To: design group
Subject: Six-wheeled Mars rover for a student team

A university team needs a six-wheeled rover, built like a small planetary rover, for next season's contest in the Utah desert. It drives by radio, takes soil cores with an arm on top, and carries supply packs. We build one a year. The team fits its own software and repairs the machine in the field with hand tools.

**Ground and driving.** Loose sand, with stones up to 80 mm high. It must climb, turn on and hold a 15° slope with a pack aboard, and reach 0.5 m/s on the flat. Any one wheel may strike a rock: allow 490 N rearward on it.

**Size and mass.** With the arm parked it must fit a 1.2 m square. The contest allows 50 kg, ready to run.

**Arm.** It lifts a 5 kg pack by its handle from the ground ahead of the wheels, holds it without power, and swings at least 75° to either side. From loose soil ahead of the wheels it takes a core from at least 50 mm down.

**Power.** Two hours at an average of 200 W. The team's chargers serve lithium packs of 25.9 V nominal. The battery must come out by hand, without tools.

**Safety.** One press on the machine stops every drive, even if one contact has failed. The radio link stays alive.

**Environment.** Blown sand, strong sun, air up to 40 °C, the odd splash.

**Cost.** Parts and outside work should stay under 12,000 dollars. There is no second machine to share tooling with.

**Shop.** We are a general prototype shop with machining, sheet work, welding, woodwork and printing. Outside firms offer castings, mouldings, composites, gears, springs, circuit boards, heat treatment and coatings.

## Design

**What the desert asks of the wheels**

I size the drive for 55 kg: the 50 kg limit plus a pack. On 15° the slope pulls 540 × sin 15° = 140 N. Loose sand, taken as 15 % rolling resistance, adds 78 N. With 190 mm tyres that is 218 / 6 × 0.095 = 3.45 N m a wheel. Turning by driving the two sides at different speeds scrubs the front and rear wheels sideways: 540 × 4/6 × 0.7 × 0.25 m = 63 N m. Over the 874 mm track this costs another 2.3 N m a wheel. Steering four wheels would avoid the scrub, but adds four motors and pivots to a machine with little mass to spare.

**Keeping six wheels on the ground**

Rigid axles would lift wheels off the ground at the first 80 mm stone. A rocker-bogie would follow the ground, tilting its bogie about 18° over such a stone at 250 mm pitch. But its differential has to cross the body, through the electrics or over a deck that must lift off.

I give each wheel its own swing arm and coil-over damper. All six arms use the same pieces, so one set of spares serves every corner. The 61 mm damper stroke gives 61 mm of wheel rise and 41 mm of fall. The main spring is 8.3 N/mm; a soft helper spring keeps it seated when the wheel hangs.

The pivots lie 170 mm behind and 90 mm above their axles. Trailing arms of this length would put the front pivots 128 mm ahead of the frame, where the arm works. The price is that a square hit on a rock drives the wheel down, not up.

Each arm is two 5 mm plates of 6061 aluminium, 25 mm apart. It turns in dry polymer bushes on a 20 mm stainless pin, with no grease to collect sand. At 490 N the load is 126 mm outside the pin's support: 62 N m, or about 80 MPa, a third of the steel's yield.

**A motor inside each wheel**

A 42 mm planetary gear motor gives 3.7 N m rated and 6.1 N m peak. Climbing takes 93 % of the rating; turning on the slope needs 5.75 N m, 94 % of the peak. Both rest on assumed resistances, so neither is safely covered. Its power-off brake holds 0.06 × 71 = 4.3 N m, against 2.2 N m from the slope.

The gearbox shouldn't carry rock strikes, so the wheel has its own axle in two 6901 bearings. The tyre's middle falls between them, and 490 N splits into 398 and 92 N. A key passes the torque. Tyres and rims are bought model-truck parts with a 17 mm hexagon: a tyre mould for six pieces would spoil the cost aim.

**A welded frame with screwed panels**

A folded sheet tub would need a doubler and a rib at each pivot, where a rock strike brings in 93 N m. I weld a frame from 20 × 20 × 3 mm 6061 tube instead: about 7.6 m, or 4.2 kg. The 3 mm wall takes six turns of an M3 thread, so panels screw straight in. Solid posts between the rails carry the pivots, and a chosen shim takes up the welding error.

Panels are laser-cut 5052, 1.5 mm thick, with a 3 mm floor for the electrics. Their 4 mm holes allow for the frame's scatter. The side and rear panels and the floor are bedded in sealant, because bare laps let fine dust in. On foam the side panels would work loose, as the pivot bosses clamp them. The front is a clear window for the camera.

**Lifting and holding the pack**

With the boom level, the pack hangs 427 mm from the shoulder: 49 × 0.427 = 21 N m. The boom itself adds about 3 N m. A 36 mm gear motor gives only 3 N m, far too little to lift this directly. A worm with a 3.4° lead angle locks itself. A 3 N m motor through 50:1 at an estimated 34 % efficiency gives 50 N m. I buy a stock worm set; cutting a special one would cost far more for a single shoulder.

The worm stands upright on the turret, with its motor hanging through the bore of a 55 × 120 × 15 mm crossed roller ring. The ring is bought with seals, because blown sand would reach the rollers of an open one. Two spaced bearings on a post would make the turret taller and fill the space that motor and cable use. An 18-tooth pinion drives the ring's 90-tooth gear: 3 × 5 × 0.95 = 14 N m. On a 15° side slope, pack and boom ask about 7 N m. A peg in a track stops the swing at 90° each way.

The boom is two 30 × 20 × 2 mm tubes, 28 mm apart, with the coring actuator between them. Pack and boom together bend them to about 8 MPa. Steel inserts pass through the tubes so that screws can't crush the walls. A horn at the tip keeps the pack's handle on.

**Taking the core**

A scoop takes only the surface and an auger mixes it. A 22 mm tube pushed by a 120 mm actuator keeps the layers in order. At 55° below level its tip starts 27 mm above the ground and 173 mm ahead of the tyres. The stroke goes 98 mm down, so it reaches 71 mm deep if the body doesn't lift. A basket catcher holds loose sand in.

**Processes for a single machine**

Nothing here needs a mould or a die. Flat pieces are laser cut, round ones turned, and the motor covers and gear guards printed in PA12. The worm box's cheeks are drilled and reamed together with the turret's foot, because separately made dowel holes wouldn't line up closely enough. A spare foot or cheek must therefore be reamed to its mate.

**Power, stop and cables**

The pack holds 25.9 V × 20 Ah = 518 Wh. It hangs on a hatch in the floor, on four keyhole studs and two thumb screws. It drops 102 mm to come clear, which the room under the body allows.

The stop button has two contacts. The first opens the main contactor and also feeds the second, which supplies the motor drivers' enable line and the brakes. If each had its own feed, a failed second contact would leave the brakes open, and the rover could roll down a slope. Logic and radio are fed ahead of the contactor.

Each wheel's lead has a slack loop and plugs into the side panel. The actuator's lead runs through the turret's bore. The shoulder motor's lead hangs untied under the deck, to follow the swing.

**Building and repairing it**

The frame is welded first, then posts, side and rear panels, loaded floor, window and rear deck go on. Arms are built on the bench and fitted with pin, strut and wheel. Turret, worm box and boom follow, then the main deck and the battery. In the field, an arm comes off after its wheel, plug, strut screw and pivot pin.

**Check against the brief**

- Mass, 50 kg: estimated at 44 kg; to be weighed.
- 1.2 m square: met, 982 mm wide over the axle ends and 1,047 mm long with the boom parked low.
- 80 mm stones: wheel travel is 102 mm and the body clears 132 mm at ride height. Missed beside the wheels, where the arm hubs hang 55 mm above the ground, and under the body if every strut bottoms (71 mm). The hubs reach 40 mm below the axles, so the tyres must grow to 2 × (80 + 40) = 240 mm, plus twice what they squash and sink; this also lifts the bottomed body to 96 mm. Such tyres must still be found on sale, and gear motors, wheel pitch, length, mass and the corer's reach worked out again. The boom clears only 15 mm when parked low, so it must be raised to drive. Climbing a square-faced stone is to be tested.
- 15° slope: the brakes suffice, with 4.3 N m against 2.2 N m a wheel. Motor torque isn't shown: climbing leaves 7 % below the rating, and turning leaves only 6 % below the motors' peak. Gear motors with more torque must be chosen. Turning and grip in sand are to be tested.
- 0.5 m/s: 0.80 m/s without load; loaded speed to be tested.
- 490 N on a wheel: the pin's 20 mm section holds at 80 MPa, and the bearings take 398 N of about 1.5 kN static. The pin's M12 thread and preload, the boss screw, arm plates and frame welds must still be worked out. The strike can pull about 690 N on a fully extended damper, whose maker must give its limit; to be tested.
- 5 kg pack: met for torque and for holding; hooking its handle is to be tested. It pitches the body by an estimated 2.8°.
- 75° swing: met, 90° each way, with the boom level or higher. A pack on the level boom has about 215 mm from its handle down to the front tyre; a taller one needs the boom raised.
- 50 mm core: estimated 56 mm against 40 N of soil resistance, but 47 mm against 60 N, so missed in firmer ground; the corer's new reach for larger tyres must make this up too. From about 70 N the front wheels lift. The hole is slanted, and each trip brings one core, emptied by hand.
- Two hours at 200 W: met on capacity, 518 Wh against 400 Wh, at 25.9 V.
- Battery by hand: no tools needed, but the lowered hatch is only 34 mm above the ground. Sliding the pack out from under the body is to be tested.
- Stop: met by the wiring. Either contact alone takes away the drivers' enable line and closes the brakes, and the radio stays on; to be tested.
- Sand, sun and splashes: the wheel and shoulder bearings and the slewing ring are sealed, the corer has a wiper and the window has room to expand. Missed at the decks, window and hatch, which rely on bare laps, so fine dust will get in. They need foam tape, with longer studs for the hatch. Its place must still be worked out: the deck laps the rails by only 1 mm beside the strut blocks, and the hatch slides 8 mm as it closes, which could drag the tape off. Heat is to be tested.
- 12,000 dollars: not costed; parts and outside work must be priced before release. Bought wheels, the stock worm set, shared arm pieces and the absence of moulds and dies serve it.
- One a year: met, with no moulds or dies.
- Field repair: wheels and arms come off with spanners and hex keys. Missed for pressed bearings and the reamed foot and cheeks, which need a shop; the team needs these as ready-fitted spare sets.

**Low hubs and dust**

The model that follows has neither the larger tyres nor the foam tape yet, and the figures above for mass, size, slope, speed and core hold for its 190 mm tyres. On 240 mm ones, turning on the slope would take 5.75 × 240 / 190 = 7.3 N m, beyond the motors' peak, and the core would lose 25 mm. The wheels, the gear motors, the open strike sums and the pricing hold up its release; the tape need only be settled before the panels are cut.

design.py (build123d, millimetres) builds the pieces and their assembly, and ends with product, the parts list, where each made piece names the folder of its shop programs. Its other words: bodies: what moves as one, the first standing still; joins: how the copies of a body hold; joints: a tree, each at 0 in the pose drawn; stops: copies that meet at the end of a range; loops: pins that close a linkage; couples: gears, screws, belts and cables; followers: pushed along until they touch; rolls: how it runs on the floor; springs: their two ends; cables: drawn only; order: each copy with the way it comes from, and how far; show: about six seconds of the product at work; along: threaded on before the wire is fixed; bends: pressed aside as the other moves; digs: goes into the ground; carries: the load of its use; yearly: how many are made in a year; spec: the ratings, loads, sizes and flows of such a product; drives: what moves each axis; tools: tool points with their payload; tolerances: datums, sizes and fits that matter, by piece. Part 1 of 4:

FILE: design.py
"""Six-wheeled student Mars rover: a welded tube body on six sprung swing arms, with a slewing boom and soil corer."""

import math
from collections import namedtuple

from build123d import *


BASE = (Align.CENTER, Align.CENTER, Align.MIN)
HANG = (Align.CENTER, Align.CENTER, Align.MAX)
EDGE = 0.5  # lead-in on turned edges
CLEAR = {3: 3.4, 4: 4.5, 5: 5.5, 6: 6.6, 12: 13}  # clearance holes
PANEL_HOLE = 4  # for M3, with room for the scatter of the welded frame
CLOSE_M6 = 6.2  # where an M6 screw carries shear
PITCH = {2.5: 0.45, 3: 0.5, 4: 0.7, 5: 0.8, 6: 1, 8: 1.25, 10: 1.5, 12: 1.75}
SLIP = 0.05  # taken off a shaft that slides in
TIGHT = 0.01  # taken off a bearing seat that must grip: M7


def pressed(d):
    """The shaft for a press fit in a reamed or bored hole: over by twice the scatter of the two."""
    return d + (0.04 if d <= 10 else 0.05 if d <= 18 else 0.06 if d <= 30 else 0.07)


def steps(start, *lands, bore=False):
    """Outline (diameter, z) of a turned face from lands (diameter, end), with a lead-in on each free corner."""
    way, points = (1 if bore else -1), []
    for k, (d, end) in enumerate(lands):
        before, after = (way * (lands[n][0] - d) if 0 <= n < len(lands) else math.inf for n in (k - 1, k + 1))
        a, b = (max(min(EDGE, step / 2, (end - start) / 3), 0) for step in (before, after))
        points += [(d + 2 * way * a, start), (d, start + a), (d, end - b), (d + 2 * way * b, end)]
        start = end
    return [p for k, p in enumerate(points) if k == 0 or math.dist(p, points[k - 1]) > 1e-6]


def blank(outline):
    """The outline of a gear's blank: no lead-in at the tips of the teeth."""
    tip = max(d for d, _ in outline)
    return [(tip, z) if d > tip - 2.1 * EDGE else (d, z) for d, z in outline if d < tip]


def polar(radius, angle):
    return radius * math.cos(math.radians(angle)), radius * math.sin(math.radians(angle))


def circle_of(diameter, count, first=0):
    return [polar(diameter / 2, first + k * 360 / count) for k in range(count)]


# Running gear
TYRE_D, TYRE_W, TYRE_X = 190, 102, 437
TREAD_ROWS, TREAD_DEPTH, TREAD_GROOVE, TREAD_SWEEP = 28, 4, 7, 8
TYRE_SHOULDER = 27
CARCASS = 4
RIM_D, RIM_W, RIM_WALL = 104, 86, 3
RIM_HUB, RIM_DISC = 29, 3  # hub's inner face from the tyre's middle
AXLE_Z, WHEEL_PITCH = TYRE_D / 2, 250
AXLES_Y = (-WHEEL_PITCH, 0, WHEEL_PITCH)
STATIONS = [(side, y) for side in (-1, 1) for y in AXLES_Y]

# Body
TUBE, TUBE_WALL, TUBE_R = 20, 3, 0.5
FRAME_W, FRAME_FRONT, FRAME_LOW, FRAME_TOP = 496, -292, 142, 278
FRAME_L = 770
FRAME_BACK, FRAME_Y, FRAME_Z = FRAME_FRONT + FRAME_L, FRAME_FRONT + FRAME_L / 2, (FRAME_LOW + FRAME_TOP) / 2
FRAME_H = FRAME_TOP - FRAME_LOW
RAIL_X, CROSS_L, POST_H = (FRAME_W - TUBE) / 2, FRAME_W - 2 * TUBE, FRAME_H - 2 * TUBE
FRONT_Y, BACK_Y = FRAME_FRONT + TUBE / 2, FRAME_BACK - TUBE / 2
SHEET, FLOOR_T, WINDOW_T, STRIP_T, STRIP_W, PANEL_H = 1.5, 3, 4, 3, 16, FRAME_H - 1
DECK_W, DECK_FRONT, DECK_BACK, DECK_TOP, SIDE_X = 500, FRAME_FRONT - WINDOW_T, FRAME_BACK + 3, FRAME_TOP + SHEET, FRAME_W / 2 + SHEET
SEAM_TUBE_Y, DECK_GAP = 360, 1  # the deck lifts off alone; a fixed strip behind it carries the fittings
DECK_SEAM = SEAM_TUBE_Y + 6
CROSS_SCREW_X = 190
CROSS_SCREWS = (-CROSS_SCREW_X, 0, CROSS_SCREW_X)
DECK_SCREWS_Y, REAR_DECK_SCREW_Y, FLOOR_SCREWS_Y = (-130, -15, 110, 235, 342), 385, (-180, 45, 320)
END_SCREWS, SIDE_SCREWS = (-34, 0, 34), (-20, 20)  # up the corner posts
ACCESS_D, BAR_W, BAR_T, BAR_END = 11, 19, 10, 10  # nut bars welded under the top tubes
TAPE_T, TAPE_FITTED, TAPE_W = 3, 2, 4  # the deck's edge squeezes the foam round the turret's base by a third

# Swing arm: the pivot lies behind and above its axle
ARM_BACK, ARM_UP = 170, 90
ARM_L, ARM_SLOPE = math.hypot(ARM_BACK, ARM_UP), math.degrees(math.atan2(ARM_UP, ARM_BACK))
PIVOT_Z, PIVOTS_Y = AXLE_Z + ARM_UP, [y + ARM_BACK for y in AXLES_Y]
PLATE_T, PLATE_GAP, ARM_IN = 5, 25, 313
ARM_W = PLATE_GAP + 2 * PLATE_T
ARM_OUT = ARM_IN + ARM_W
HUB_R, PIVOT_R, HUB_BORE, PIVOT_BORE = 40, 23, 50, 32
HUB_PCD = 64
HUB_SCREWS, COVER_SCREWS = circle_of(HUB_PCD, 4), circle_of(HUB_PCD, 2, 45)
STRUT_FOOT, ARM_TIE = polar(85, ARM_SLOPE), polar(160, ARM_SLOPE)
ARM_WINDOWS = [(polar(59, ARM_SLOPE), 26), (polar(108, ARM_SLOPE), 26), (polar(137, ARM_SLOPE), 22)]
SPACER_OUT, SPACER_BORE = steps(0, (12, PLATE_GAP)), steps(0, (CLEAR[6], PLATE_GAP), bore=True)

# Pivot
POST_W, POST_SCREW, POST_THREAD, POST_WINDOW = 48, 16, 15, 24
POST_PIVOT, POST_WINDOW_AT, POST_PANEL_SCREW = PIVOT_Z - FRAME_Z, 10, 34
POST_LIP, POST_T = 8, TUBE + 3  # lips on the rails' inner faces square the post
POST_SHIM = 1  # chosen from 0.3 to 2 to fill the welded frame's gap
POST_ENDS, CROSS_BEHIND = (-POST_H / 2, POST_H / 2 - POST_SHIM), 45  # the cross tubes' welds stay clear of the posts
BOSS_D, BOSS_PILOT, BOSS_PILOT_DEPTH, BOSS_WASHER = 36, 24, 5, 2.5
PIN_D, PIN_SEAT, PIN_THREAD, PIN_HEAD, PIN_HEAD_T, PIN_FLATS = 20, 15, 20, 30, 4, 24
BUSH_D, BUSH_L, BUSH_FLANGE, BUSH_T, END_PLAY = 23, 16.5, 30, 1.5, 0.1
BOSS_L = ARM_IN - BUSH_T - END_PLAY - SIDE_X
PIN_X, JOURNAL_L = SIDE_X + BOSS_L - PIN_SEAT, PIN_SEAT + ARM_W + 2 * (BUSH_T + END_PLAY)
BOSS_START, BOSS_THREAD_END = 0.5 - SHEET - BOSS_PILOT_DEPTH, BOSS_L - PIN_SEAT - 3.5
BOSS_OUT = steps(BOSS_START, (BOSS_PILOT - SLIP, 0), (BOSS_D, BOSS_L))
BOSS_BORE = steps(BOSS_START, (12, BOSS_THREAD_END), (13, BOSS_L - PIN_SEAT), (PIN_D, BOSS_L), bore=True)
PIN_OUT = steps(-PIN_THREAD, (12, 0), (PIN_D - SLIP, JOURNAL_L), (PIN_HEAD, JOURNAL_L + PIN_HEAD_T))
SLEEVE_D = 40
SLEEVE_OUT = steps(0, (pressed(PIVOT_BORE), PLATE_T), (SLEEVE_D, ARM_W - PLATE_T), (pressed(PIVOT_BORE), ARM_W))
SLEEVE_BORE = steps(0, (BUSH_D, ARM_W), bore=True)

# Strut and its block on the top rail
BLOCK_IN, BLOCK_OUT, BLOCK_L, BLOCK_H, BLOCK_BACK, BLOCK_CORNER = 230, 279, 56, 18, 50, 13
BLOCK_SCREW, BLOCK_SINK, BARREL_X, BARREL_D, BARREL_L = 16, 6.5, 260, 12, 14
BLOCK_HOLE_DEPTH, BARREL_DEPTH = 28, (BLOCK_H + BARREL_L) / 2  # the nut stands on the floor of its seat
STRUT_X, STRUT_HEAD = (BLOCK_OUT + ARM_IN) / 2, (BLOCK_BACK, FRAME_TOP + BLOCK_H / 2 - AXLE_Z)
STRUT_L = math.dist(STRUT_HEAD, STRUT_FOOT)
DAMPER_L, DAMPER_STROKE, DAMPER_D, DAMPER_BODY, DAMPER_BORE, DAMPER_ROD, DAMPER_CAN = 180, 61, 22, 92, 16, 6, 23.2
EYE_D, EYE_W, EYE_BORE, EYE_PLAY, PISTON_T = 18, 12, 10, 0.2, 5
SEAT_D, HEAD_SEAT, FOOT_SEAT, RING_T = 32, 22, 24, 5  # spring seats, from each eye
PISTON_AT = DAMPER_L - DAMPER_BODY + 8  # the piston's lower face, from the rod's eye
RUBBER_D, RUBBER_L, RUBBER_SUNK = 16, 14, 7  # takes the last 7 mm of the stroke
RUBBER_AT = DAMPER_L - DAMPER_STROKE - DAMPER_BODY - RUBBER_SUNK  # from the rod's eye
DIVIDER_D, DIVIDER_SLEEVE, DIVIDER_L, DIVIDER_TRAVEL = 26, 13, 16, 26  # rests on the preload ring from 35 N up
DIVIDER_OUT, DIVIDER_BORE = steps(0, (DIVIDER_D, DIVIDER_SLEEVE), (SEAT_D, DIVIDER_L)), steps(0, (DAMPER_D + 0.2, DIVIDER_L), bore=True)
Spring = namedtuple("Spring", "d wire coils free fitted")
SPRING = Spring(31, 3.6, 10, 102.5, STRUT_L - HEAD_SEAT - DIVIDER_L - FOOT_SEAT)  # 8.3 N/mm: 85 N at ride height, 380 N at full bump
HELPER = Spring(30, 1.7, 3, 41, DIVIDER_SLEEVE)  # 1.25 N/mm: opens as the wheel hangs, and leaves 14 N on both springs at full droop
EYE_COLLAR = STRUT_X - EYE_W / 2 - EYE_PLAY - BLOCK_OUT
EYE_SLEEVE_L, WASHER_T = EYE_COLLAR + EYE_W + 2 * EYE_PLAY, 1.6
EYE_SLEEVE_OUT = steps(0, (15, EYE_COLLAR), (EYE_BORE - SLIP, EYE_SLEEVE_L))
EYE_SLEEVE_BORE = [(CLOSE_M6, 0), (CLOSE_M6, EYE_SLEEVE_L)]

# Gear motors and bearings
Motor = namedtuple("Motor", "d gear can brake encoder shaft key key_end pilot pcd screw deep")
WHEEL_MOTOR, ARM_MOTOR = Motor(42, 50, 67, 16, 14, 22, 14, 21, 25, 32, 4, 8), Motor(36, 39.5, 57, 16, 14, 20, 10, 16, 22, 28, 3, 7)
MOTOR_SHAFT, MOTOR_PILOT_H, KEY_W, KEY_TOP, KEY_PLAY = 8, 2.5, 3, 5.2, 0.5  # DIN 6885 key 3 x 3; its top from the axis, its end play
PLUG_W, PLUG_T, PLUG_IN, PLUG_OUT = 13, 6, 4, 9  # eight-way plug in the side of the encoder's cap
WHEEL_SOCKET, ARM_SOCKET = ((0.45 * m.d, 0, -m.gear - m.can - m.brake - m.encoder / 2) for m in (WHEEL_MOTOR, ARM_MOTOR))
Bearing = namedtuple("Bearing", "bore d width inner")
B6901, B6001, B7001 = Bearing(12, 24, 6, 15.8), Bearing(12, 28, 8, 17.1), Bearing(12, 28, 8, 17.2)
JOURNAL, STUB, SHOULDER_D = 12.01, 12 - SLIP, 15  # bearing seat k5, the end that takes a collar, the shoulder
COLLAR_D, COLLAR_L, COLLAR_SCREW, SET_SCREW_L, SOCKET_D = 21, 12, 7.5, 6, MOTOR_SHAFT + SLIP  # the key drives; the set screw holds the collar
COLLAR_OUT, COLLAR_BORE = steps(0, (COLLAR_D, COLLAR_L - 1), (SHOULDER_D, COLLAR_L)), steps(0, (12, COLLAR_L), bore=True)
CROSS_HOLE, LIP_D, LIP_T = 4.1, 22, 1.5  # the lip stops a 6901's outer ring, and lets the collar pass

# Wheel carrier and axle; lengths run outward from the arm's outer face
MOTOR_FACE, SEAT_START, BEARING_GAP, CAP_PILOT, CAP_T, SEAL_T = 59, 83, 10, 1, 7, 5
SEAT_END = SEAT_START + 2 * B6901.width + BEARING_GAP
CARRIER_L, CARRIER_NOSE, CARRIER_THREAD, CARRIER_WAY = SEAT_END + CAP_PILOT, 42, 12, WHEEL_MOTOR.pilot + 2 * SLIP
COVER_PILOT = 2
CARRIER_START = COVER_PILOT + 0.5 - ARM_W  # the spigot runs through both plates, and shuts the motor in
CARRIER_OUT = steps(CARRIER_START, (HUB_BORE - SLIP, 0), (76, 19), (64, 48), (52, MOTOR_FACE + 5), (CARRIER_NOSE, CARRIER_L))
CARRIER_BORE = steps(CARRIER_START, (45, MOTOR_FACE - 20), (43, MOTOR_FACE), (CARRIER_WAY, SEAT_START - LIP_T), (LIP_D, SEAT_START), (B6901.d, CARRIER_L), bore=True)
MOTOR_SCREWS, COUPLING_AT = circle_of(WHEEL_MOTOR.pcd, 4, 45), SEAT_START - COLLAR_L + COLLAR_SCREW
CAP_OUT = steps(-CAP_PILOT, (B6901.d - SLIP, 0), (CARRIER_NOSE, CAP_T))
CAP_BORE = steps(-CAP_PILOT, (20, CAP_T - SEAL_T), (B6901.d, CAP_T), bore=True)
RING_OUT, RING_BORE = steps(0, (B6901.d - 0.2, BEARING_GAP)), steps(0, (20, BEARING_GAP), bore=True)
HEX, HEX_L, AXLE_THREAD = 17, 7, 19  # 17 mm model-truck wheel hexagon with M12 x 1
AXLE_START, HEX_START, AXLE_SOCKET = MOTOR_FACE + 5, CARRIER_L + CAP_T + 4, 19
HEX_END, AXLE_KEYWAY = HEX_START + HEX_L, MOTOR_FACE + WHEEL_MOTOR.key_end + KEY_PLAY
AXLE_OUT = steps(AXLE_START, (STUB, SEAT_START), (JOURNAL, SEAT_END), (SHOULDER_D, HEX_START), (19, HEX_END), (12, HEX_END + AXLE_THREAD))
COVER_D, COVER_L, COVER_WALL, COVER_EAR, COVER_EAR_T = 50, 58, 2.5, 12, 4
CHANNEL_W, CHANNEL_OUT = 17, 32  # the cover slides over the motor's plug and its lead
GLAND_AT, GLAND_SEAT, GLAND_L, GLAND_BOSS, GLAND_WALL, GLAND_POCKET = -WHEEL_SOCKET[2] - MOTOR_FACE - ARM_W, 40, 22, 23, 2, 18.5  # in line with the plug
SIDE_SOCKET_BACK, SIDE_SOCKET_Z, SIDE_SOCKET_D, SIDE_PLUG_AT, SIDE_PLUG_L = 5, 225, 16, 5, 40  # each wheel's lead plugs in here
PANEL_PLAY, PANEL_THREAD, PANEL_BACK = 0.3, 12, 12  # round sockets are fitted from inside

# Turret
TURRET_Y, BASE_W, BASE_T, BASE_CORNER = -210, 170, 10, 4
ARM_TUBES_Y, BASE_SCREW_X = (FRONT_Y, TURRET_Y + 45), 58
SLEW_BORE, SLEW_D, SLEW_T, SLEW_RACE, SLEW_SINK, SLEW_RECESS, SLEW_RELIEF = 55, 120, 15, 85, 5.4, 2, 92
OUTER_PCD, FIRST_SCREW = 105, 22.5
INNER_SCREWS, OUTER_SCREWS = circle_of(65, 8, FIRST_SCREW), circle_of(OUTER_PCD, 8, FIRST_SCREW)
MODULE, PRESSURE_ANGLE, BACKLASH, GEAR_TEETH, PINION_TEETH = 1.5, 20, 0.1, 90, 18
PINION_BACK = MODULE * (GEAR_TEETH + PINION_TEETH) / 2
PINION_Y = TURRET_Y + PINION_BACK
BASE_HALF = [(BASE_W / 2, DECK_FRONT - TURRET_Y), (BASE_W / 2, 30), (66, 56), (32, PINION_BACK + 22)]
BASE_SCREWS = [(s * BASE_SCREW_X, y - TURRET_Y) for s in (-1, 1) for y in ARM_TUBES_Y]
ARM_MOTOR_SCREWS = circle_of(ARM_MOTOR.pcd, 4, 45)
MOTOR_SEAT, MOTOR_SINK_D, MOTOR_SINK = ARM_MOTOR.pilot + 2 * SLIP, 34.5, 4  # one recess takes the four screws' heads
BASE_TOP = FRAME_TOP + BASE_T
SLEW_Z = BASE_TOP - SLEW_RECESS
GEAR_Z, GEAR_STEP, GEAR_T = SLEW_Z + SLEW_T, 1.5, 9.5
GEAR_OUT = blank(steps(-3, (SLEW_BORE - SLIP, 0), (76, GEAR_STEP), (MODULE * (GEAR_TEETH + 2), GEAR_T)))
GEAR_BORE = [(52, -3), (52, GEAR_T)]
TURRET_SWING, PEG_D, PEG_H, PEG_L, PEG_THREAD, PEG_SLOT = 90, 9.4, 10, 16, 9, 1.5  # the ring's first screw stands up as a stop peg
PEG_OUT = steps(-PEG_L, (5, 0), (PEG_D, PEG_H))
TRACK_W, TRACK_DEPTH = 12, 4  # the peg's track under the gear
TRACK_HALF = TURRET_SWING - math.degrees((TRACK_W - PEG_D) / OUTER_PCD)
HOUSING_L, HOUSING_W, HOUSING_H, HOUSING_SCREW, HOUSING_WAY, KEY_WAY = 58, 38, GEAR_Z - BASE_TOP, 21, 24, 5
HOOD_H, HOOD_LID, HOOD_GAP, HOOD_SCREWS = 14, 2, 1.5, [(s * HOUSING_SCREW, 12.5) for s in (-1, 1)]  # guard over the pinion
PINION_START, PINION_FACE, PINION_TOP, PINION_SOCKET = -B6901.width - COLLAR_L, 1, 11, 16  # from the gear's seat
PINION_OUT = blank(steps(PINION_START, (STUB, -B6901.width), (JOURNAL, 0), (SHOULDER_D, PINION_FACE), (MODULE * (PINION_TEETH + 2), PINION_TOP)))
PINION_KEYWAY = FRAME_TOP + ARM_MOTOR.key_end + KEY_PLAY - GEAR_Z
FOOT_Z, FOOT_W, FOOT_L, FOOT_T, FOOT_SCREW = GEAR_Z + GEAR_T, 71, 80, 10, 30
CABLE_HOLE_D, CABLE_HOLE_AT, CABLE_SLOT, SIDE_THREAD = 7, 22.5, 5, 12  # the lead slips in from the side, with its plugs on
DOWEL_D, DOWEL_L, DOWEL_DEPTH, FOOT_DOWEL = 4, 12, 9, 21

# Shoulder
WHEEL_TEETH, WHEEL_D, WHEEL_FACE, WHEEL_HUB, WORM_D, WORM_L, WORM_HUB, WORM_HUB_L = 50, 79.5, 14, 56, 25, 30, 20, 10  # a stock worm set
SHOULDER_AHEAD, SHOULDER_Z = (MODULE * WHEEL_TEETH + WORM_D) / 2, 384
SHOULDER_Y = TURRET_Y - SHOULDER_AHEAD
LEAD, LEAD_ANGLE = math.pi * MODULE, math.degrees(math.atan(MODULE / WORM_D))
WORM_ROOT, WORM_TIP, WORM_GROOVE = WORM_D - 2.5 * MODULE, WORM_D + 2 * MODULE, 1.1
WORM_SHIM, WORM_PIN_D = 1, 3  # the shim is chosen to take the end float out of the bearings
WORM_HIGH, WORM_PIN_AT = WORM_L / 2 + WORM_HUB_L + WORM_SHIM, (WORM_L + WORM_HUB_L) / 2
WORM_LOW, WORM_START, WORM_COLLAR, WORM_SOCKET, WORM_NECK = -WORM_HIGH, -68, -65.5, 16, 16  # from the shoulder's height
WORM_KEYWAY = FOOT_Z + ARM_MOTOR.key_end + KEY_PLAY - SHOULDER_Z
WORM_SHAFT_OUT = steps(WORM_START, (STUB, WORM_LOW - B7001.width), (JOURNAL, WORM_LOW), (WORM_NECK, -WORM_L / 2), (JOURNAL, WORM_HIGH + B7001.width))
WORM_PLATE_L, WORM_PLATE_T, WORM_PLATE_SCREW, WORM_PLATE_WAY = 36, 12, 11, 22
WORM_PLATES_Z = (SHOULDER_Z + WORM_LOW - WORM_PLATE_T / 2, SHOULDER_Z + WORM_HIGH + WORM_PLATE_T / 2)
CHEEK_T, CHEEK_H = 6, SHOULDER_Z + WORM_HIGH + WORM_PLATE_T - FOOT_Z
CHEEK_HALF = [(35, 0), (35, 86), (WORM_PLATE_L / 2, CHEEK_H)]
BOOM_SLOPE, OVERRUN, SCREW_HEAD_R, STOP_FACE, SLEEVE_ROOM = 55, 2, 5, 28, 9  # the cheeks' front edges stop the rail screws' heads
CHEEK_SCREWS = [(s * y, z - FOOT_Z) for y, z in ((FOOT_SCREW, FOOT_Z + FOOT_T / 2), *((WORM_PLATE_SCREW, z) for z in WORM_PLATES_Z)) for s in (-1, 1)]
FOOT_DOWELS = [(s * FOOT_DOWEL, FOOT_T / 2) for s in (-1, 1)]  # drilled and reamed through cheek and foot together
PLATE_DOWELS = [(0, z - FOOT_Z) for z in WORM_PLATES_Z]
CHEEK_DOWELS = FOOT_DOWELS + PLATE_DOWELS
BEAM, BEAM_WALL, BEAM_AHEAD, BEAM_BEHIND, BEAM_BOLTS, BEAM_BORE = 25, 2, 50, 85, (-15, 25), 20
BEAM_IN = FOOT_W / 2 + CHEEK_T
BEAM_OUT = BEAM_IN + BEAM
BOX_WAY, BOX_FLOOR, BOX_SEAT, BOX_L = 17, 3, 4.5, 21.5
BOX_OUT = steps(-BEAM, (pressed(BEAM_BORE), 0), (34, BOX_L))
BOX_BORE = [(BOX_WAY, -BEAM), *steps(-BEAM, (BOX_WAY, BOX_FLOOR), (24, BOX_SEAT), (B6001.d - TIGHT, BOX_L), bore=True)[2:]]
SHAFT_D, SHAFT_HALF, SHAFT_NUT = 11.99, 102, BEAM_OUT + BOX_SEAT + B6001.width
SHAFT_OUT = steps(-SHAFT_HALF, (10, 2.5 - SHAFT_NUT), (SHAFT_D, SHAFT_NUT - 2.5), (10, SHAFT_HALF))
GUARD_R, GUARD_WALL, GUARD_W, GUARD_PLAY, GUARD_TAB, GUARD_TAB_T, GUARD_SCREW = 41, 2, 26, 0.4, 45, 8, 17.5
GUARD_SIDE, GUARD_INSERT_D, GUARD_INSERT_L = WORM_TIP / 2 + 1.5, 4, 6
WORM_COVER_W = 50

# Boom: places are (along it from the shoulder, up from its middle)
BOOM_L, BOOM_TAIL, BOOM_GAP = 440, 15, 28
BOOM_RAIL_W, BOOM_RAIL_H, BOOM_WALL, BOOM_SCREW = 20, 30, 2, 22
WORM_PHASE = (180 + BOOM_SLOPE) * WHEEL_TEETH / 360 % 1 * LEAD  # the worm's groove takes the nearest tooth
BOOM_RAIL_X, BOOM_HALF = (BOOM_GAP + BOOM_RAIL_W) / 2, BOOM_GAP / 2 + BOOM_RAIL_W
PROBE_UP, BOLT_DOWN, TIE_AT, BOLT_PITCH, SADDLE_AT, GUIDE_AT, GUIDE_BOLT = 6.5, 9, 49, 13, 228, 421, 8
PROBE_PINS = [TIE_AT + n * BOLT_PITCH for n in (1, 2)]
BOOM_BOLTS = [*[(along, PROBE_UP) for along in PROBE_PINS], (SADDLE_AT, -BOLT_DOWN), (GUIDE_AT + GUIDE_BOLT, -BOLT_DOWN)]
BOOM_HOLES = [(TIE_AT, PROBE_UP), *BOOM_BOLTS]
SADDLE_L, GUIDE_L, GUIDE_BORE, SADDLE_TOP, SADDLE_CORNER = 10, 32, 22.3, 21, 5
HORN_H, HORN_T, WIPER_D, WIPER_T = 16, 10, 25, 3  # the horn keeps a pack's handle on the boom
WIPER_LIP_D, WIPER_LIP_T = 23.5, 2  # the lip shuts the wiper in its groove, so that the corer can't drag it out
ACTUATOR_D, ACTUATOR_TUBE, ACTUATOR_START, ACTUATOR_STEP, ACTUATOR_END = 26, 22, 55, 132, 270
ROD_D, ROD_THREAD, STROKE, ACTUATOR_SOCKET, ACTUATOR_SOCKET_H = 12, 12, 120, 72, 20
CORER_AT, CORER_D, CORER_BORE, CORER_DEPTH, CORER_BEVEL, CORER_LAND = 276, 22, 19, 90, 6, 0.25
CORER_L, CORER_THREAD, CORER_WAY, CORER_VENT, CORER_FLATS, CORER_FLATS_L = BOOM_L - CORER_AT, 15, 6.8, 1, 19, 8
CATCHER_D, CATCHER_RING, CATCHER_L, CATCHER_FINGERS = 19.8, 5, 18, 8
VENT_AT, CATCHER_AT = CORER_L - CORER_DEPTH + 2, CORER_L - CORER_BEVEL - 1
CORER_OUT = [*steps(0, (CORER_D, CORER_L))[:2], (CORER_D, CORER_L - CORER_BEVEL), (CORER_BORE + 2 * CORER_LAND, CORER_L)]
SHIM_D, SHIM_T = 17, 0.5  # chosen in steps of 0.1, so that the nuts don't pinch the bearings
DISTANCE_L = BEAM_OUT + BOX_SEAT - BOOM_HALF - SHIM_T
DISTANCE_OUT, DISTANCE_BORE = steps(0, (15.5, DISTANCE_L)), [(12.1, 0), (12.1, DISTANCE_L)]
Insert = namedtuple("Insert", "d bore length")  # pressed through a tube, so that its screw can't crush it
BEAM_INSERT, RAIL_INSERT = Insert(13, CLOSE_M6, BEAM), Insert(9, CLOSE_M6, BOOM_RAIL_W)
INSERT_NOSE, INSERT_FLANGE, INSERT_FLANGE_T = 9, 16, 1.5  # the nose dowels the beam to the cheek, the shoulder bears on this, the flange holds the beam
BEAM_INSERT_OUT = steps(1 - CHEEK_T - BEAM / 2, (INSERT_NOSE - 0.02, -BEAM / 2), (pressed(BEAM_INSERT.d), BEAM / 2), (INSERT_FLANGE, BEAM / 2 + INSERT_FLANGE_T))
BOLT_INSERT, SHAFT_INSERT = Insert(7.5, 5.2, BOOM_RAIL_W), Insert(16, 12.05, BOOM_RAIL_W)

# Electrics on the floor of the body
BATTERY, BATTERY_AT = (175, 130, 95), (-120, -181)
XT90, XT90_IN, XT90_POLE, PACK_SOCKET, PACK_SOCKET_Z = (22, 11, 25), 8, 5.5, (26, 15, 20), 40  # it faces up, inside the tray's outline
TRAY_LIP, BEND_R, STRAP_W, STRAP_FOOT, STRAP_X = 20, 2, 20, 22, 50
TRAY_W, TRAY_L = BATTERY[0] + 2 * BEND_R, BATTERY[1] + 2 * STRAP_FOOT
STRAP_SCREW, PAD_W, PAD_T, PAD_FITTED = TRAY_L / 2 - 7, 30, 5, 3.5  # the straps squeeze the foam by 30 %
STRAP_LEG, STRAP_TOP = BATTERY[1] / 2 + 0.5, BATTERY[2] + PAD_FITTED
HATCH_SLIDE, HANGER_D, HANGER_HEAD, HANGER_L = 8, 4, 7, FLOOR_T + 0.1  # the hatch hangs on four studs until it is pushed back
OPENING, HATCH, GRIP, CLINCH_HOLE = (TRAY_W + 2 * SHEET + 2, TRAY_L + 2 + HATCH_SLIDE), (216, 186 + HATCH_SLIDE), (80, 24), 5.4
HATCH_X, HATCH_TOP, PACK_Z = 100, FRAME_LOW - FLOOR_T, FRAME_LOW - FLOOR_T + SHEET + PAD_FITTED
HATCH_HOLES, KEYHOLES = ([(s * HATCH_X, y) for s in (-1, 1) for y in places] for places in ((0,), (-50, 70)))  # unevenly, so that it fits one way round
HATCH_SCREWS, HATCH_STUDS = ([(BATTERY_AT[0] + x, BATTERY_AT[1] + y) for x, y in places] for places in (HATCH_HOLES, KEYHOLES))
BOARD, BOARD_T, BOARD_R, BOARD_INSET, STANDOFF_L, STANDOFF_D = (120, 76), 1.6, 3, 5, 12, 4.2
BOARD_HOLES = [(a * (BOARD[0] / 2 - BOARD_INSET), b * (BOARD[1] / 2 - BOARD_INSET)) for a in (-1, 1) for b in (-1, 1)]
BOARDS_AT, BOARD_Z = [(-170, 50), (130, 50), (150, -200)], FRAME_LOW - FLOOR_T + STANDOFF_L  # the rover's right wheels, its left wheels, arm; USB to the rear
MOTOR_PLUGS, POWER_PLUG, STOP_PLUG, USB_PLUG, SOCKET_H, USB_L = [(-36, -29), (-6, -29), (24, -29)], (50, -20), (-54, 16), (59, 19), 8, 35
COMPUTER, COMPUTER_AT, COMPUTER_HOLES = (85, 56), (-20, 275), [(x, y) for x in (-39, 19) for y in (-24.5, 24.5)]
Unit = namedtuple("Unit", "size at")  # each has two ears on its long axis
FUSE, CONTACTOR, FUSE_BLOCK = Unit((52, 24, 22), (-85, 5)), Unit((46, 40, 48), (-75, 105)), Unit((86, 56, 28), (20, 20))
PRECHARGE, CHOPPER = Unit((64, 36, 24), (-65, 170)), Unit((90, 50, 30), (30, 110))
CONVERTERS = [Unit((58, 40, 22), (165, y)) for y in (285, 340)]
RADIO, CAMERA = Unit((130, 70, 26), (-130, 400)), Unit((26, 26, 70), (75, -243))
COIL_FUSE, LOGIC_FUSE, CHARGE_FUSE = (Unit((44, 16, 18), place) for place in ((125, 435), (110, 385), (-160, 250)))
UNITS, EAR, EAR_T = [FUSE, COIL_FUSE, LOGIC_FUSE, CHARGE_FUSE, CONTACTOR, PRECHARGE, CHOPPER, FUSE_BLOCK, *CONVERTERS, RADIO, CAMERA], 12, 3
UNIT_SCREWS = [(u.at[0] + s * (u.size[0] + EAR) / 2, u.at[1]) for u in UNITS for s in (-1, 1)]
STRAP_SCREWS = [(BATTERY_AT[0] + a * STRAP_X, BATTERY_AT[1] + b * STRAP_SCREW) for a in (-1, 1) for b in (-1, 1)]
BOARD_POSTS = [(x - b, y + a) for x, y in BOARDS_AT for a, b in BOARD_HOLES]
COMPUTER_POSTS = [(COMPUTER_AT[0] + a, COMPUTER_AT[1] + b) for a, b in COMPUTER_HOLES]
STOP_AT, AERIAL_AT, RECEIVER_AT, SWITCH_X = (150, 415), (-175, 440), (0, 420), 40
CHARGE_X, CHARGE_D = -60, 20
STOP_HOLE, BULKHEAD_HOLE, SWITCH_HOLE, SWITCH_SCREW = 22.3, 12.3, 41, 29
STOP_DEPTH, STOP_POLE, SWITCH_DEPTH, STUD_X, STUD_H, WAY_PITCH, WAY_Y = 47, 6, 34, 15, 8, 13, 20

# Screws of the panels
LOW_CROSS_Y = (FRONT_Y, *[y + CROSS_BEHIND for y in PIVOTS_Y[:2]], BACK_Y)
TOP_CROSS_Y = (LOW_CROSS_Y[2], SEAM_TUBE_Y, BACK_Y)
BLOCK_SCREWS = [(s * RAIL_X, y + BLOCK_BACK + b * BLOCK_SCREW) for s, y in STATIONS for b in (-1, 1)]
DECK_SCREWS = [(s * RAIL_X, y) for s in (-1, 1) for y in DECK_SCREWS_Y] + [(x, y) for y in TOP_CROSS_Y[:2] for x in CROSS_SCREWS] + [(s * CROSS_SCREW_X, y) for y in ARM_TUBES_Y for s in (-1, 1)]
REAR_DECK_SCREWS = [(s * RAIL_X, REAR_DECK_SCREW_Y) for s in (-1, 1)] + [(x, BACK_Y) for x in CROSS_SCREWS]
FLOOR_SCREWS = [(s * RAIL_X, y) for s in (-1, 1) for y in FLOOR_SCREWS_Y] + [(x, y) for y in LOW_CROSS_Y for x in CROSS_SCREWS]
SIDE_PANEL_SCREWS = [(y, z) for y in (FRONT_Y, BACK_Y) for z in SIDE_SCREWS] + [(y, POST_PANEL_SCREW) for y in PIVOTS_Y]
END_PANEL_SCREWS = [(s * RAIL_X, z) for s in (-1, 1) for z in END_SCREWS]
POST_SCREWS_Y = [y + b * POST_SCREW for y in PIVOTS_Y for b in (-1, 1)]


def half_section(outside, bore=None):
    """The section of a turned piece, to be revolved about z."""
    inside = bore[::-1] if bore else [(0, outside[-1][1]), (0, outside[0][1])]
    with BuildSketch(Plane.XZ) as section:
        Polygon(*[(d / 2, z) for d, z in outside + inside], align=None)
    return section.sketch


def mouth(builder, d):
    """The top edge of a seat, to be led in."""
    return [edge for edge in builder.edges().group_by(Axis.Z)[-1].filter_by(GeomType.CIRCLE) if abs(2 * edge.radius - d) < 0.01]


def both_sides(half):
    return half + [(-x, y) for x, y in half[::-1]]


def tube_section(plane, width, height, wall):
    with BuildSketch(plane) as section:
        RectangleRounded(width, height, TUBE_R)
        Rectangle(width - 2 * wall, height - 2 * wall, mode=Mode.SUBTRACT)
    return section.sketch


def half_tooth(teeth, r):
    """Half the angle that an involute tooth takes at this radius."""
    pitch, pressure = MODULE * teeth / 2, math.radians(PRESSURE_ANGLE)
    involute = lambda a: math.tan(a) - a
    return math.degrees(math.pi / 2 / teeth - BACKLASH / 2 / pitch + involute(pressure) - involute(math.acos(min(pitch * math.cos(pressure) / r, 1))))


def involute_teeth(teeth):
    """The outline of a hobbed gear, with a tooth on +x."""
    root, tip, half = MODULE * (teeth / 2 - 1.25), MODULE * (teeth / 2 + 1), lambda r: half_tooth(teeth, r)
    radii, step = [root + (tip - root) * k / 6 for k in range(7)], 360 / teeth
    with BuildLine() as tooth:
        Spline(*[polar(r, -half(r)) for r in radii])
        ThreePointArc(polar(tip, -half(tip)), (tip, 0), polar(tip, half(tip)))
        Spline(*[polar(r, half(r)) for r in radii[::-1]])
        ThreePointArc(polar(root, half(root)), polar(root, step / 2), polar(root, step - half(root)))
    return Face(Wire([edge.rotate(Axis.Z, k * step) for k in range(teeth) for edge in tooth.edges()]))


# ---------------------------------------------------------------- frame and panels


def make_top_rail():
    with BuildPart() as rail:
        extrude(tube_section(Plane.YZ, TUBE, TUBE, TUBE_WALL), FRAME_L / 2, both=True)
        with Locations(*[(y - FRAME_Y, 0, TUBE / 2) for y in POST_SCREWS_Y]):
            CounterBoreHole(CLEAR[6] / 2, ACCESS_D / 2, TUBE_WALL + 1)  # the screw's head passes the outer wall
        with Locations(*[(y - FRAME_Y, 0, TUBE / 2) for x, y in BLOCK_SCREWS if x > 0]):
            Hole(CLEAR[6] / 2)
        with Locations(*[(y - FRAME_Y, 0, TUBE / 2) for y in (*DECK_SCREWS_Y, REAR_DECK_SCREW_Y)]):
            Cylinder(1.5, TUBE / 2, align=HANG, mode=Mode.SUBTRACT)  # M3
    return rail.part


def make_bottom_rail():
    """Drawn with its outer face up."""
    with BuildPart() as rail:
        extrude(tube_section(Plane.YZ, TUBE, TUBE, TUBE_WALL), FRAME_L / 2, both=True)
        with Locations(*[(y - FRAME_Y, 0, TUBE / 2) for y in POST_SCREWS_Y]):
            CounterBoreHole(CLEAR[6] / 2, ACCESS_D / 2, TUBE_WALL + 1)
        with Locations(*[(y - FRAME_Y, 0, TUBE / 2) for y in FLOOR_SCREWS_Y]):
            Cylinder(1.5, TUBE / 2, align=HANG, mode=Mode.SUBTRACT)  # M3
    return rail.part


def make_cross_tube():
    with BuildPart() as tube:
        extrude(tube_section(Plane.YZ, TUBE, TUBE, TUBE_WALL), CROSS_L / 2, both=True)
        with Locations(*[(x, 0, TUBE / 2) for x in CROSS_SCREWS]):
            Cylinder(1.5, TUBE / 2, align=HANG, mode=Mode.SUBTRACT)  # M3
    return tube.part


def make_turret_tube():
    with BuildPart() as tube:
        extrude(tube_section(Plane.YZ, TUBE, TUBE, TUBE_WALL), CROSS_L / 2, both=True)
        with Locations(*[(s * CROSS_SCREW_X, 0, TUBE / 2) for s in (-1, 1)]):
            Cylinder(1.5, TUBE / 2, align=HANG, mode=Mode.SUBTRACT)  # M3
        with Locations(*[(s * BASE_SCREW_X, 0, TUBE / 2) for s in (-1, 1)]):
            Hole(CLEAR[6] / 2)
    return tube.part


def make_corner_post():
    with BuildPart() as post:
        extrude(tube_section(Plane.YZ, TUBE, TUBE, TUBE_WALL), POST_H / 2, both=True)
        with Locations(*[(x, 0, TUBE / 2) for x in END_SCREWS]):
            Cylinder(1.5, TUBE / 2, align=HANG, mode=Mode.SUBTRACT)  # M3
        with Locations(*[Location((x, TUBE / 2, 0), (90, 0, 0)) for x in SIDE_SCREWS]):
            Cylinder(1.5, TUBE / 2, align=BASE, mode=Mode.SUBTRACT)  # M3
    return post.part


def make_pivot_post():
    with BuildPart() as post:
        with Locations((0, sum(POST_ENDS) / 2)):
            Box(POST_W, POST_H - POST_SHIM, TUBE, align=HANG)
        with Locations((0, 0, -TUBE)):
            Box(POST_W, POST_H + 2 * POST_LIP, POST_T - TUBE, align=HANG)
        with Locations((0, POST_PIVOT)):
            CounterBoreHole(CLEAR[12] / 2, BOSS_PILOT / 2, BOSS_PILOT_DEPTH)
        chamfer(mouth(post, BOSS_PILOT), EDGE)
        with Locations((0, POST_WINDOW_AT)):
            Hole(POST_WINDOW / 2)
        with Locations((0, POST_PANEL_SCREW)):
            Hole(1.5)  # M3
        with Locations(*[Location((a * POST_SCREW, end, -TUBE / 2), (math.copysign(90, end), 0, 0)) for a in (-1, 1) for end in POST_ENDS]):
            Cylinder(3, POST_THREAD, align=BASE, mode=Mode.SUBTRACT)  # M6
            Cylinder(2.5, POST_THREAD + 3, align=BASE, mode=Mode.SUBTRACT)
    return post.part


def make_post_shim():
    with BuildPart() as shim:
        with BuildSketch():
            RectangleRounded(POST_W, TUBE, 1)
            with GridLocations(2 * POST_SCREW, 0, 2, 1):
                Circle(CLEAR[6] / 2, mode=Mode.SUBTRACT)
        extrude(amount=POST_SHIM)
    return shim.part


def nut_bar(half_pitch):
    """Lies under a tube and is as wide as this, so that the screws press on its side walls."""
    with BuildPart() as bar:
        with BuildSketch():
            RectangleRounded(2 * (half_pitch + BAR_END), BAR_W, 2)
        extrude(amount=BAR_T)
        with GridLocations(2 * half_pitch, 0, 2, 1):
            Hole(3)  # M6
    return bar.part


def make_block_nut_bar():
    return nut_bar(BLOCK_SCREW)


def make_base_nut_bar():
    return nut_bar(BASE_SCREW_X)


def round_base(gap):
    """The outline so far outside the turret's base, run out past the front."""
    with BuildSketch() as base:
        Polygon(*both_sides([(BASE_W / 2, BASE_HALF[0][1] - TUBE), *BASE_HALF[1:]]), align=None)
        fillet(base.vertices(), BASE_CORNER)
        if gap:
            offset(amount=gap)
    return base.sketch


def make_deck():
    """Notched round the strut blocks and the turret's base, which stay on the frame."""
    with BuildPart() as deck:
        with BuildSketch() as plan:
            with Locations((0, (DECK_FRONT + DECK_SEAM) / 2)):
                Rectangle(DECK_W, DECK_SEAM - DECK_FRONT)
            with Locations((0, TURRET_Y)):
                add(round_base(TAPE_FITTED), mode=Mode.SUBTRACT)
            with Locations(*[(s * (BLOCK_IN + BLOCK_OUT) / 2, y + BLOCK_BACK) for s, y in STATIONS]):
                RectangleRounded(BLOCK_OUT - BLOCK_IN + 2 * DECK_GAP, BLOCK_L + 2 * DECK_GAP, 3 + DECK_GAP, mode=Mode.SUBTRACT)
            fillet([v for v in plan.vertices() if abs(v.X) > DECK_W / 2 - 0.01 or v.Y < DECK_FRONT + 0.01], 2)
            with Locations(*DECK_SCREWS):
                Circle(PANEL_HOLE / 2, mode=Mode.SUBTRACT)
        extrude(amount=SHEET)
    return deck.part


def make_rear_deck():
    front = DECK_SEAM + DECK_GAP
    with BuildPart() as deck:
        with BuildSketch():
            with Locations((0, (front + DECK_BACK) / 2)):
                RectangleRounded(DECK_W, DECK_BACK - front, 2)
            for places, d in ((REAR_DECK_SCREWS, PANEL_HOLE), ([STOP_AT], STOP_HOLE), ([AERIAL_AT, RECEIVER_AT], BULKHEAD_HOLE)):
                with Locations(*places):
                    Circle(d / 2, mode=Mode.SUBTRACT)
        extrude(amount=SHEET)
    return deck.part


def make_floor():
    with BuildPart() as floor:
        with BuildSketch():
            with Locations((0, FRAME_Y)):
                RectangleRounded(FRAME_W, FRAME_L, 2)
            with Locations((BATTERY_AT[0], BATTERY_AT[1] + HATCH_SLIDE / 2)):
                RectangleRounded(*OPENING, 2, mode=Mode.SUBTRACT)
            for places, d in ((FLOOR_SCREWS, PANEL_HOLE), (UNIT_SCREWS + HATCH_STUDS, 3), (BOARD_POSTS + COMPUTER_POSTS, STANDOFF_D), (HATCH_SCREWS, CLINCH_HOLE)):
                with Locations(*places):
                    Circle(d / 2, mode=Mode.SUBTRACT)
        extrude(amount=FLOOR_T)
    return floor.part


def make_side_panel():
    with BuildPart() as panel:
        with BuildSketch():
            with Locations((FRAME_Y, 0)):
                RectangleRounded(FRAME_L, PANEL_H, 2)
            for places, d in ((SIDE_PANEL_SCREWS, PANEL_HOLE), ([(y, POST_PIVOT) for y in PIVOTS_Y], BOSS_PILOT + 1), ([(y + SIDE_SOCKET_BACK, SIDE_SOCKET_Z - FRAME_Z) for y in AXLES_Y], SIDE_SOCKET_D + PANEL_PLAY)):
                with Locations(*places):
                    Circle(d / 2, mode=Mode.SUBTRACT)
        extrude(amount=SHEET)
    return panel.part


def make_rear_panel():
    with BuildPart() as panel:
        with BuildSketch():
            RectangleRounded(FRAME_W, PANEL_H, 2)
            for places, d in ((END_PANEL_SCREWS, PANEL_HOLE), ([(SWITCH_X + s * SWITCH_SCREW, 0) for s in (-1, 1)], CLEAR[4]), ([(SWITCH_X, 0)], SWITCH_HOLE), ([(CHARGE_X, 0)], CHARGE_D + PANEL_PLAY)):
                with Locations(*places):
                    Circle(d / 2, mode=Mode.SUBTRACT)
        extrude(amount=SHEET)
    return panel.part


def make_window():
    with BuildPart() as window:
        with BuildSketch():
            RectangleRounded(FRAME_W, PANEL_H, 2)
            with Locations(*END_PANEL_SCREWS):
                Circle(3, mode=Mode.SUBTRACT)  # room to grow in the sun
        extrude(amount=WINDOW_T)
    return window.part


def make_window_strip():
    with BuildPart() as strip:
        with BuildSketch():
            RectangleRounded(STRIP_W, PANEL_H, 2)
            with Locations(*[(0, z) for z in END_SCREWS]):
                Circle(CLEAR[3] / 2, mode=Mode.SUBTRACT)
        extrude(amount=STRIP_T)
    return strip.part


def make_battery_hatch():
    with BuildPart() as hatch:
        with BuildSketch():
            with Locations((0, HATCH_SLIDE / 2)):
                RectangleRounded(*HATCH, 6)
            SlotOverall(*GRIP, mode=Mode.SUBTRACT)  # a hold for the fingers, closed above by the tray
            with Locations(*HATCH_HOLES):
                Circle(CLEAR[4] / 2, mode=Mode.SUBTRACT)
            with Locations(*[(x, y - HATCH_SLIDE / 2) for x, y in KEYHOLES]):
                SlotCenterToCenter(HATCH_SLIDE, HANGER_D + 0.5, rotation=90, mode=Mode.SUBTRACT)
            with Locations(*[(x, y - HATCH_SLIDE) for x, y in KEYHOLES]):
                Circle(HANGER_HEAD / 2 + 1, mode=Mode.SUBTRACT)
        extrude(amount=FLOOR_T)
        with GridLocations(2 * STRAP_X, 2 * STRAP_SCREW, 2, 2):
            Hole(1.5)  # M3
    return hatch.part


def make_battery_tray():
    half = TRAY_W / 2 + SHEET
    with BuildPart() as tray:
        with BuildSketch(Plane.XZ) as section:
            Polygon(*both_sides([(half, 0), (half, TRAY_LIP), (half - SHEET, TRAY_LIP), (half - SHEET, SHEET)]), align=None)
            fillet([v for v in section.sketch_local.vertices() if abs(v.Y) < 0.01], BEND_R + SHEET)
            fillet([v for v in section.sketch_local.vertices() if abs(v.Y - SHEET) < 0.01], BEND_R)
        extrude(amount=TRAY_L / 2, both=True)
        with GridLocations(2 * STRAP_X, 2 * STRAP_SCREW, 2, 2):
            Hole(CLEAR[3] / 2)
    return tray.part


def make_battery_pad():
    with BuildPart() as pad:
        with BuildSketch():
            RectangleRounded(PAD_W, BATTERY[1] - 10, 2)
        extrude(amount=PAD_T)
    return pad.part


def make_battery_strap():
    leg, top, toe = STRAP_LEG, STRAP_TOP, TRAY_L / 2
    with BuildPart() as strap:
        with BuildSketch(Plane.XZ) as section:
            inner, outer = [(-toe, 0), (-leg, 0), (-leg, top), (leg, top), (leg, 0), (toe, 0)], [(toe, SHEET), (leg + SHEET, SHEET), (leg + SHEET, top + SHEET)]
            Polygon(*inner, *both_sides(outer), align=None)
            for corners, radius in (([(leg, top), (leg + SHEET, SHEET)], BEND_R), ([(leg, 0), (leg + SHEET, top + SHEET)], BEND_R + SHEET)):
                fillet([v for v in section.sketch_local.vertices() if any(math.dist((abs(v.X), v.Y), c) < 0.01 for c in corners)], radius)
        extrude(amount=STRAP_W / 2, both=True)
        with GridLocations(2 * STRAP_SCREW, 0, 2, 1):
            Hole(PANEL_HOLE / 2)
    return strap.part


def bridge_board():
    with BuildPart() as board:
        with BuildSketch():
            RectangleRounded(*BOARD, BOARD_R)
            with Locations(*BOARD_HOLES):
                Circle(1.6, mode=Mode.SUBTRACT)
        extrude(amount=BOARD_T)
    return board.part


def make_drive_board():
    return bridge_board()

def make_arm_board():
    """The drive board's layout, with the resistors that limit each bridge to 1.2 A."""
    return bridge_board()


# ---------------------------------------------------------------- suspension


def make_arm_plate():
    lean = math.degrees(math.acos((HUB_R - PIVOT_R) / ARM_L))
    at_hub = [polar(HUB_R, ARM_SLOPE + s * lean) for s in (-1, 1)]
    at_pivot = [Vector(ARM_BACK, ARM_UP) + polar(PIVOT_R, ARM_SLOPE + s * lean) for s in (-1, 0, 1)]
    with BuildPart() as plate:
        with BuildSketch():
            with BuildLine():
                Line(at_hub[0], at_pivot[0])
                ThreePointArc(*at_pivot)
                Line(at_pivot[2], at_hub[1])
                ThreePointArc(at_hub[1], polar(HUB_R, ARM_SLOPE + 180), at_hub[0])
            make_face()
            for place, d in ARM_WINDOWS:
                with Locations(place):
                    Circle(d / 2, mode=Mode.SUBTRACT)
        extrude(amount=PLATE_T)
        Hole(HUB_BORE / 2)
        with Locations((ARM_BACK, ARM_UP)):
            Hole(PIVOT_BORE / 2)
        with Locations(*HUB_SCREWS, STRUT_FOOT, ARM_TIE):
            Hole(CLEAR[6] / 2)
        with Locations(*COVER_SCREWS):
            Hole(2)  # M4
    return plate.part


def make_arm_spacer():
    with BuildPart() as spacer:
        revolve(half_section(SPACER_OUT, SPACER_BORE), Axis.Z)
    return spacer.part


def make_pivot_sleeve():
    with BuildPart() as sleeve:
        revolve(half_section(SLEEVE_OUT, SLEEVE_BORE), Axis.Z)
    return sleeve.part


def make_pivot_boss():
    with BuildPart() as boss:
        revolve(half_section(BOSS_OUT, BOSS_BORE), Axis.Z)
    return boss.part


def make_pivot_pin():
    with BuildPart() as pin:
        revolve(half_section(PIN_OUT), Axis.Z)
        with Locations(*[(0, s * (PIN_FLATS + PIN_HEAD) / 2, JOURNAL_L) for s in (-1, 1)]):
            Box(PIN_HEAD, PIN_HEAD, PIN_HEAD_T, align=BASE, mode=Mode.SUBTRACT)  # spanner flats
    return pin.part


def make_eye_sleeve():
    with BuildPart() as sleeve:
        revolve(half_section(EYE_SLEEVE_OUT, EYE_SLEEVE_BORE), Axis.Z)
    return sleeve.part


def make_strut_block():
    """x runs outward from the middle of the frame's rail."""
    inner, outer = BLOCK_IN - RAIL_X, BLOCK_OUT - RAIL_X
    with BuildPart() as block:
        with BuildSketch() as plan:
            with Locations(((inner + outer) / 2, 0)):
                Rectangle(outer - inner, BLOCK_L)
            chamfer(plan.vertices().group_by(Axis.X)[-1], BLOCK_CORNER)
            fillet(plan.vertices(), 3)
        extrude(amount=BLOCK_H)
        with Locations(*[(0, b * BLOCK_SCREW, BLOCK_H) for b in (-1, 1)]):
            CounterBoreHole(CLEAR[6] / 2, ACCESS_D / 2, BLOCK_SINK)
        with Locations((BARREL_X - RAIL_X, 0, BLOCK_H)):
            Cylinder(BARREL_D / 2, BARREL_DEPTH, align=HANG, mode=Mode.SUBTRACT)
        with Locations(Location((outer, 0, BLOCK_H / 2), (0, -90, 0))):
            Cylinder(CLOSE_M6 / 2, BLOCK_HOLE_DEPTH, align=BASE, mode=Mode.SUBTRACT)
    return block.part


def coil(spring):
    with BuildPart() as part:
        Cylinder(spring.d / 2, spring.fitted, align=BASE)
        Hole(spring.d / 2 - spring.wire)
    return part.part


def make_strut_spring():
    return coil(SPRING)


def make_helper_spring():
    return coil(HELPER)


def make_spring_divider():
    with BuildPart() as divider:
        revolve(half_section(DIVIDER_OUT, DIVIDER_BORE), Axis.Z)
    return divider.part


# ---------------------------------------------------------------- wheel drive


def keyway(end):
    """The slot for a motor's key, through the socket's wall on -x; the collar closes it."""
    with BuildSketch(Plane.YZ) as slot, Locations((0, end - COLLAR_L)):
        SlotOverall(2 * COLLAR_L, KEY_W, rotation=90)
    return slot.sketch


def make_wheel_carrier():
    with BuildPart() as carrier:
        revolve(half_section(CARRIER_OUT, CARRIER_BORE), Axis.Z)
        with Locations(*HUB_SCREWS):
            Cylinder(3, CARRIER_THREAD, align=BASE, mode=Mode.SUBTRACT)  # M6
            Cylinder(2.5, CARRIER_THREAD + 3, align=BASE, mode=Mode.SUBTRACT)
        with Locations(*[(x, y, MOTOR_FACE) for x, y in MOTOR_SCREWS]):
            Cylinder(CLEAR[4] / 2, CARRIER_L, align=BASE, mode=Mode.SUBTRACT)
        with Locations(Location((0, 0, COUPLING_AT), (0, 90, 0))):
            Cylinder(3, HUB_R, align=BASE, mode=Mode.SUBTRACT)  # M6: the way to the set screw, plugged
    return carrier.part


def make_bearing_cap():
    with BuildPart() as cap:
        revolve(half_section(CAP_OUT, CAP_BORE), Axis.Z)
        with Locations(*MOTOR_SCREWS):
            Hole(CLEAR[4] / 2)
    return cap.part


def make_bearing_spacer():
    with BuildPart() as ring:
        revolve(half_section(RING_OUT, RING_BORE), Axis.Z)
    return ring.part


def make_axle():
    with BuildPart() as axle:
        revolve(half_section(AXLE_OUT), Axis.Z)
        with BuildSketch(Plane.XY.offset(HEX_START)):
            Circle(HEX)
            RegularPolygon(HEX / 2, 6, major_radius=False, mode=Mode.SUBTRACT)
        extrude(amount=HEX_L, mode=Mode.SUBTRACT)
        with Locations((0, 0, AXLE_START)):
            Cylinder(SOCKET_D / 2, AXLE_SOCKET, align=BASE, mode=Mode.SUBTRACT)  # for the motor's shaft
        with Locations(Location((0, 0, COUPLING_AT), (0, 90, 0))):
            Cylinder(CROSS_HOLE / 2, HEX, align=BASE, mode=Mode.SUBTRACT)
        extrude(keyway(AXLE_KEYWAY), -STUB, mode=Mode.SUBTRACT)
    return axle.part


def make_drive_collar():
    with BuildPart() as collar:
        revolve(half_section(COLLAR_OUT, COLLAR_BORE), Axis.Z)
        with Locations(Location((0, 0, COLLAR_SCREW), (0, 90, 0))):
            Cylinder(2, COLLAR_L, align=BASE, mode=Mode.SUBTRACT)  # M4
    return collar.part


def make_motor_cover():
    """z runs inward from the arm; the gland points along x."""
    with BuildPart() as cover:
        Cylinder(COVER_D / 2, COVER_L, align=BASE)
        fillet(cover.edges().group_by(Axis.Z)[-1], 2)
        Cylinder(HUB_BORE / 2 - 0.3, COVER_PILOT, align=HANG)
        with BuildSketch(), Locations(((CHANNEL_OUT + COVER_WALL) / 2, 0)):
            RectangleRounded(CHANNEL_OUT + COVER_WALL, CHANNEL_W + 2 * COVER_WALL, 2 * COVER_WALL)
        extrude(amount=GLAND_AT)
        with BuildSketch():
            SlotCenterToCenter(HUB_PCD, COVER_EAR, rotation=90)
        extrude(amount=COVER_EAR_T)
        with BuildSketch(Plane.YZ), Locations((0, GLAND_AT)):
            RegularPolygon(GLAND_BOSS / 2, 6, major_radius=False)
        extrude(amount=GLAND_SEAT)
        with BuildSketch(Plane.YZ), Locations((0, GLAND_AT)):
            RegularPolygon(GLAND_POCKET / 2, 6, major_radius=False)  # holds the gland's nut
        extrude(amount=GLAND_SEAT - GLAND_WALL, mode=Mode.SUBTRACT)
        with BuildSketch(Plane.XY.offset(GLAND_AT)), Locations((CHANNEL_OUT / 2, 0)):
            RectangleRounded(CHANNEL_OUT, CHANNEL_W, COVER_WALL)
        extrude(amount=-COVER_L, mode=Mode.SUBTRACT)
        with Locations(Location((0, 0, GLAND_AT), (0, 90, 0))):
            Cylinder(BULKHEAD_HOLE / 2, GLAND_SEAT, align=BASE, mode=Mode.SUBTRACT)
        with Locations((0, 0, COVER_L - COVER_WALL)):
            Cylinder(COVER_D / 2 - COVER_WALL, 2 * COVER_L, align=HANG, mode=Mode.SUBTRACT)
        with GridLocations(0, HUB_PCD, 1, 2):
            Hole(CLEAR[4] / 2)
    return cover.part


# ---------------------------------------------------------------- turret


def make_base_plate():
    with BuildPart() as plate:
        with BuildSketch() as plan:
            Polygon(*both_sides(BASE_HALF), align=None)
            fillet(plan.vertices(), BASE_CORNER)
        extrude(amount=BASE_T)
        with Locations((0, 0, BASE_T)):
            CounterBoreHole(SLEW_RELIEF / 2, SLEW_D / 2 + SLIP, SLEW_RECESS)  # seat of the slewing ring
        chamfer(mouth(plate, SLEW_D + 2 * SLIP), EDGE)
        with Locations(*OUTER_SCREWS):
            Hole(2.5)  # M5
        with Locations(*BASE_SCREWS):
            Hole(CLEAR[6] / 2)
        with Locations((0, PINION_BACK, BASE_T)):
            CounterBoreHole(MOTOR_SEAT / 2, MOTOR_SINK_D / 2, MOTOR_SINK)
            with Locations(*ARM_MOTOR_SCREWS):
                Hole(CLEAR[3] / 2)
            with GridLocations(2 * HOUSING_SCREW, 0, 2, 1):
                Hole(2)  # M4
    return plate.part


def make_pinion_housing():
    with BuildPart() as housing:
        with BuildSketch():
            RectangleRounded(HOUSING_L, HOUSING_W, 5)
        extrude(amount=HOUSING_H)
        with Locations((0, 0, HOUSING_H)):
            CounterBoreHole(LIP_D / 2, (B6901.d - TIGHT) / 2, B6901.width)
        chamfer(mouth(housing, B6901.d - TIGHT), EDGE)
        with GridLocations(2 * HOUSING_SCREW, 0, 2, 1):
            Hole(CLEAR[4] / 2)
        with Locations(*HOOD_SCREWS):
            Hole(1.5)  # M3
        Cylinder(HOUSING_WAY / 2, HOUSING_H - B6901.width - LIP_T, align=BASE, mode=Mode.SUBTRACT)
        with Locations((0, HOUSING_W / 2)):
            Box(KEY_WAY, HOUSING_W, KEY_WAY, align=BASE, mode=Mode.SUBTRACT)  # the way to the set screw
    return housing.part
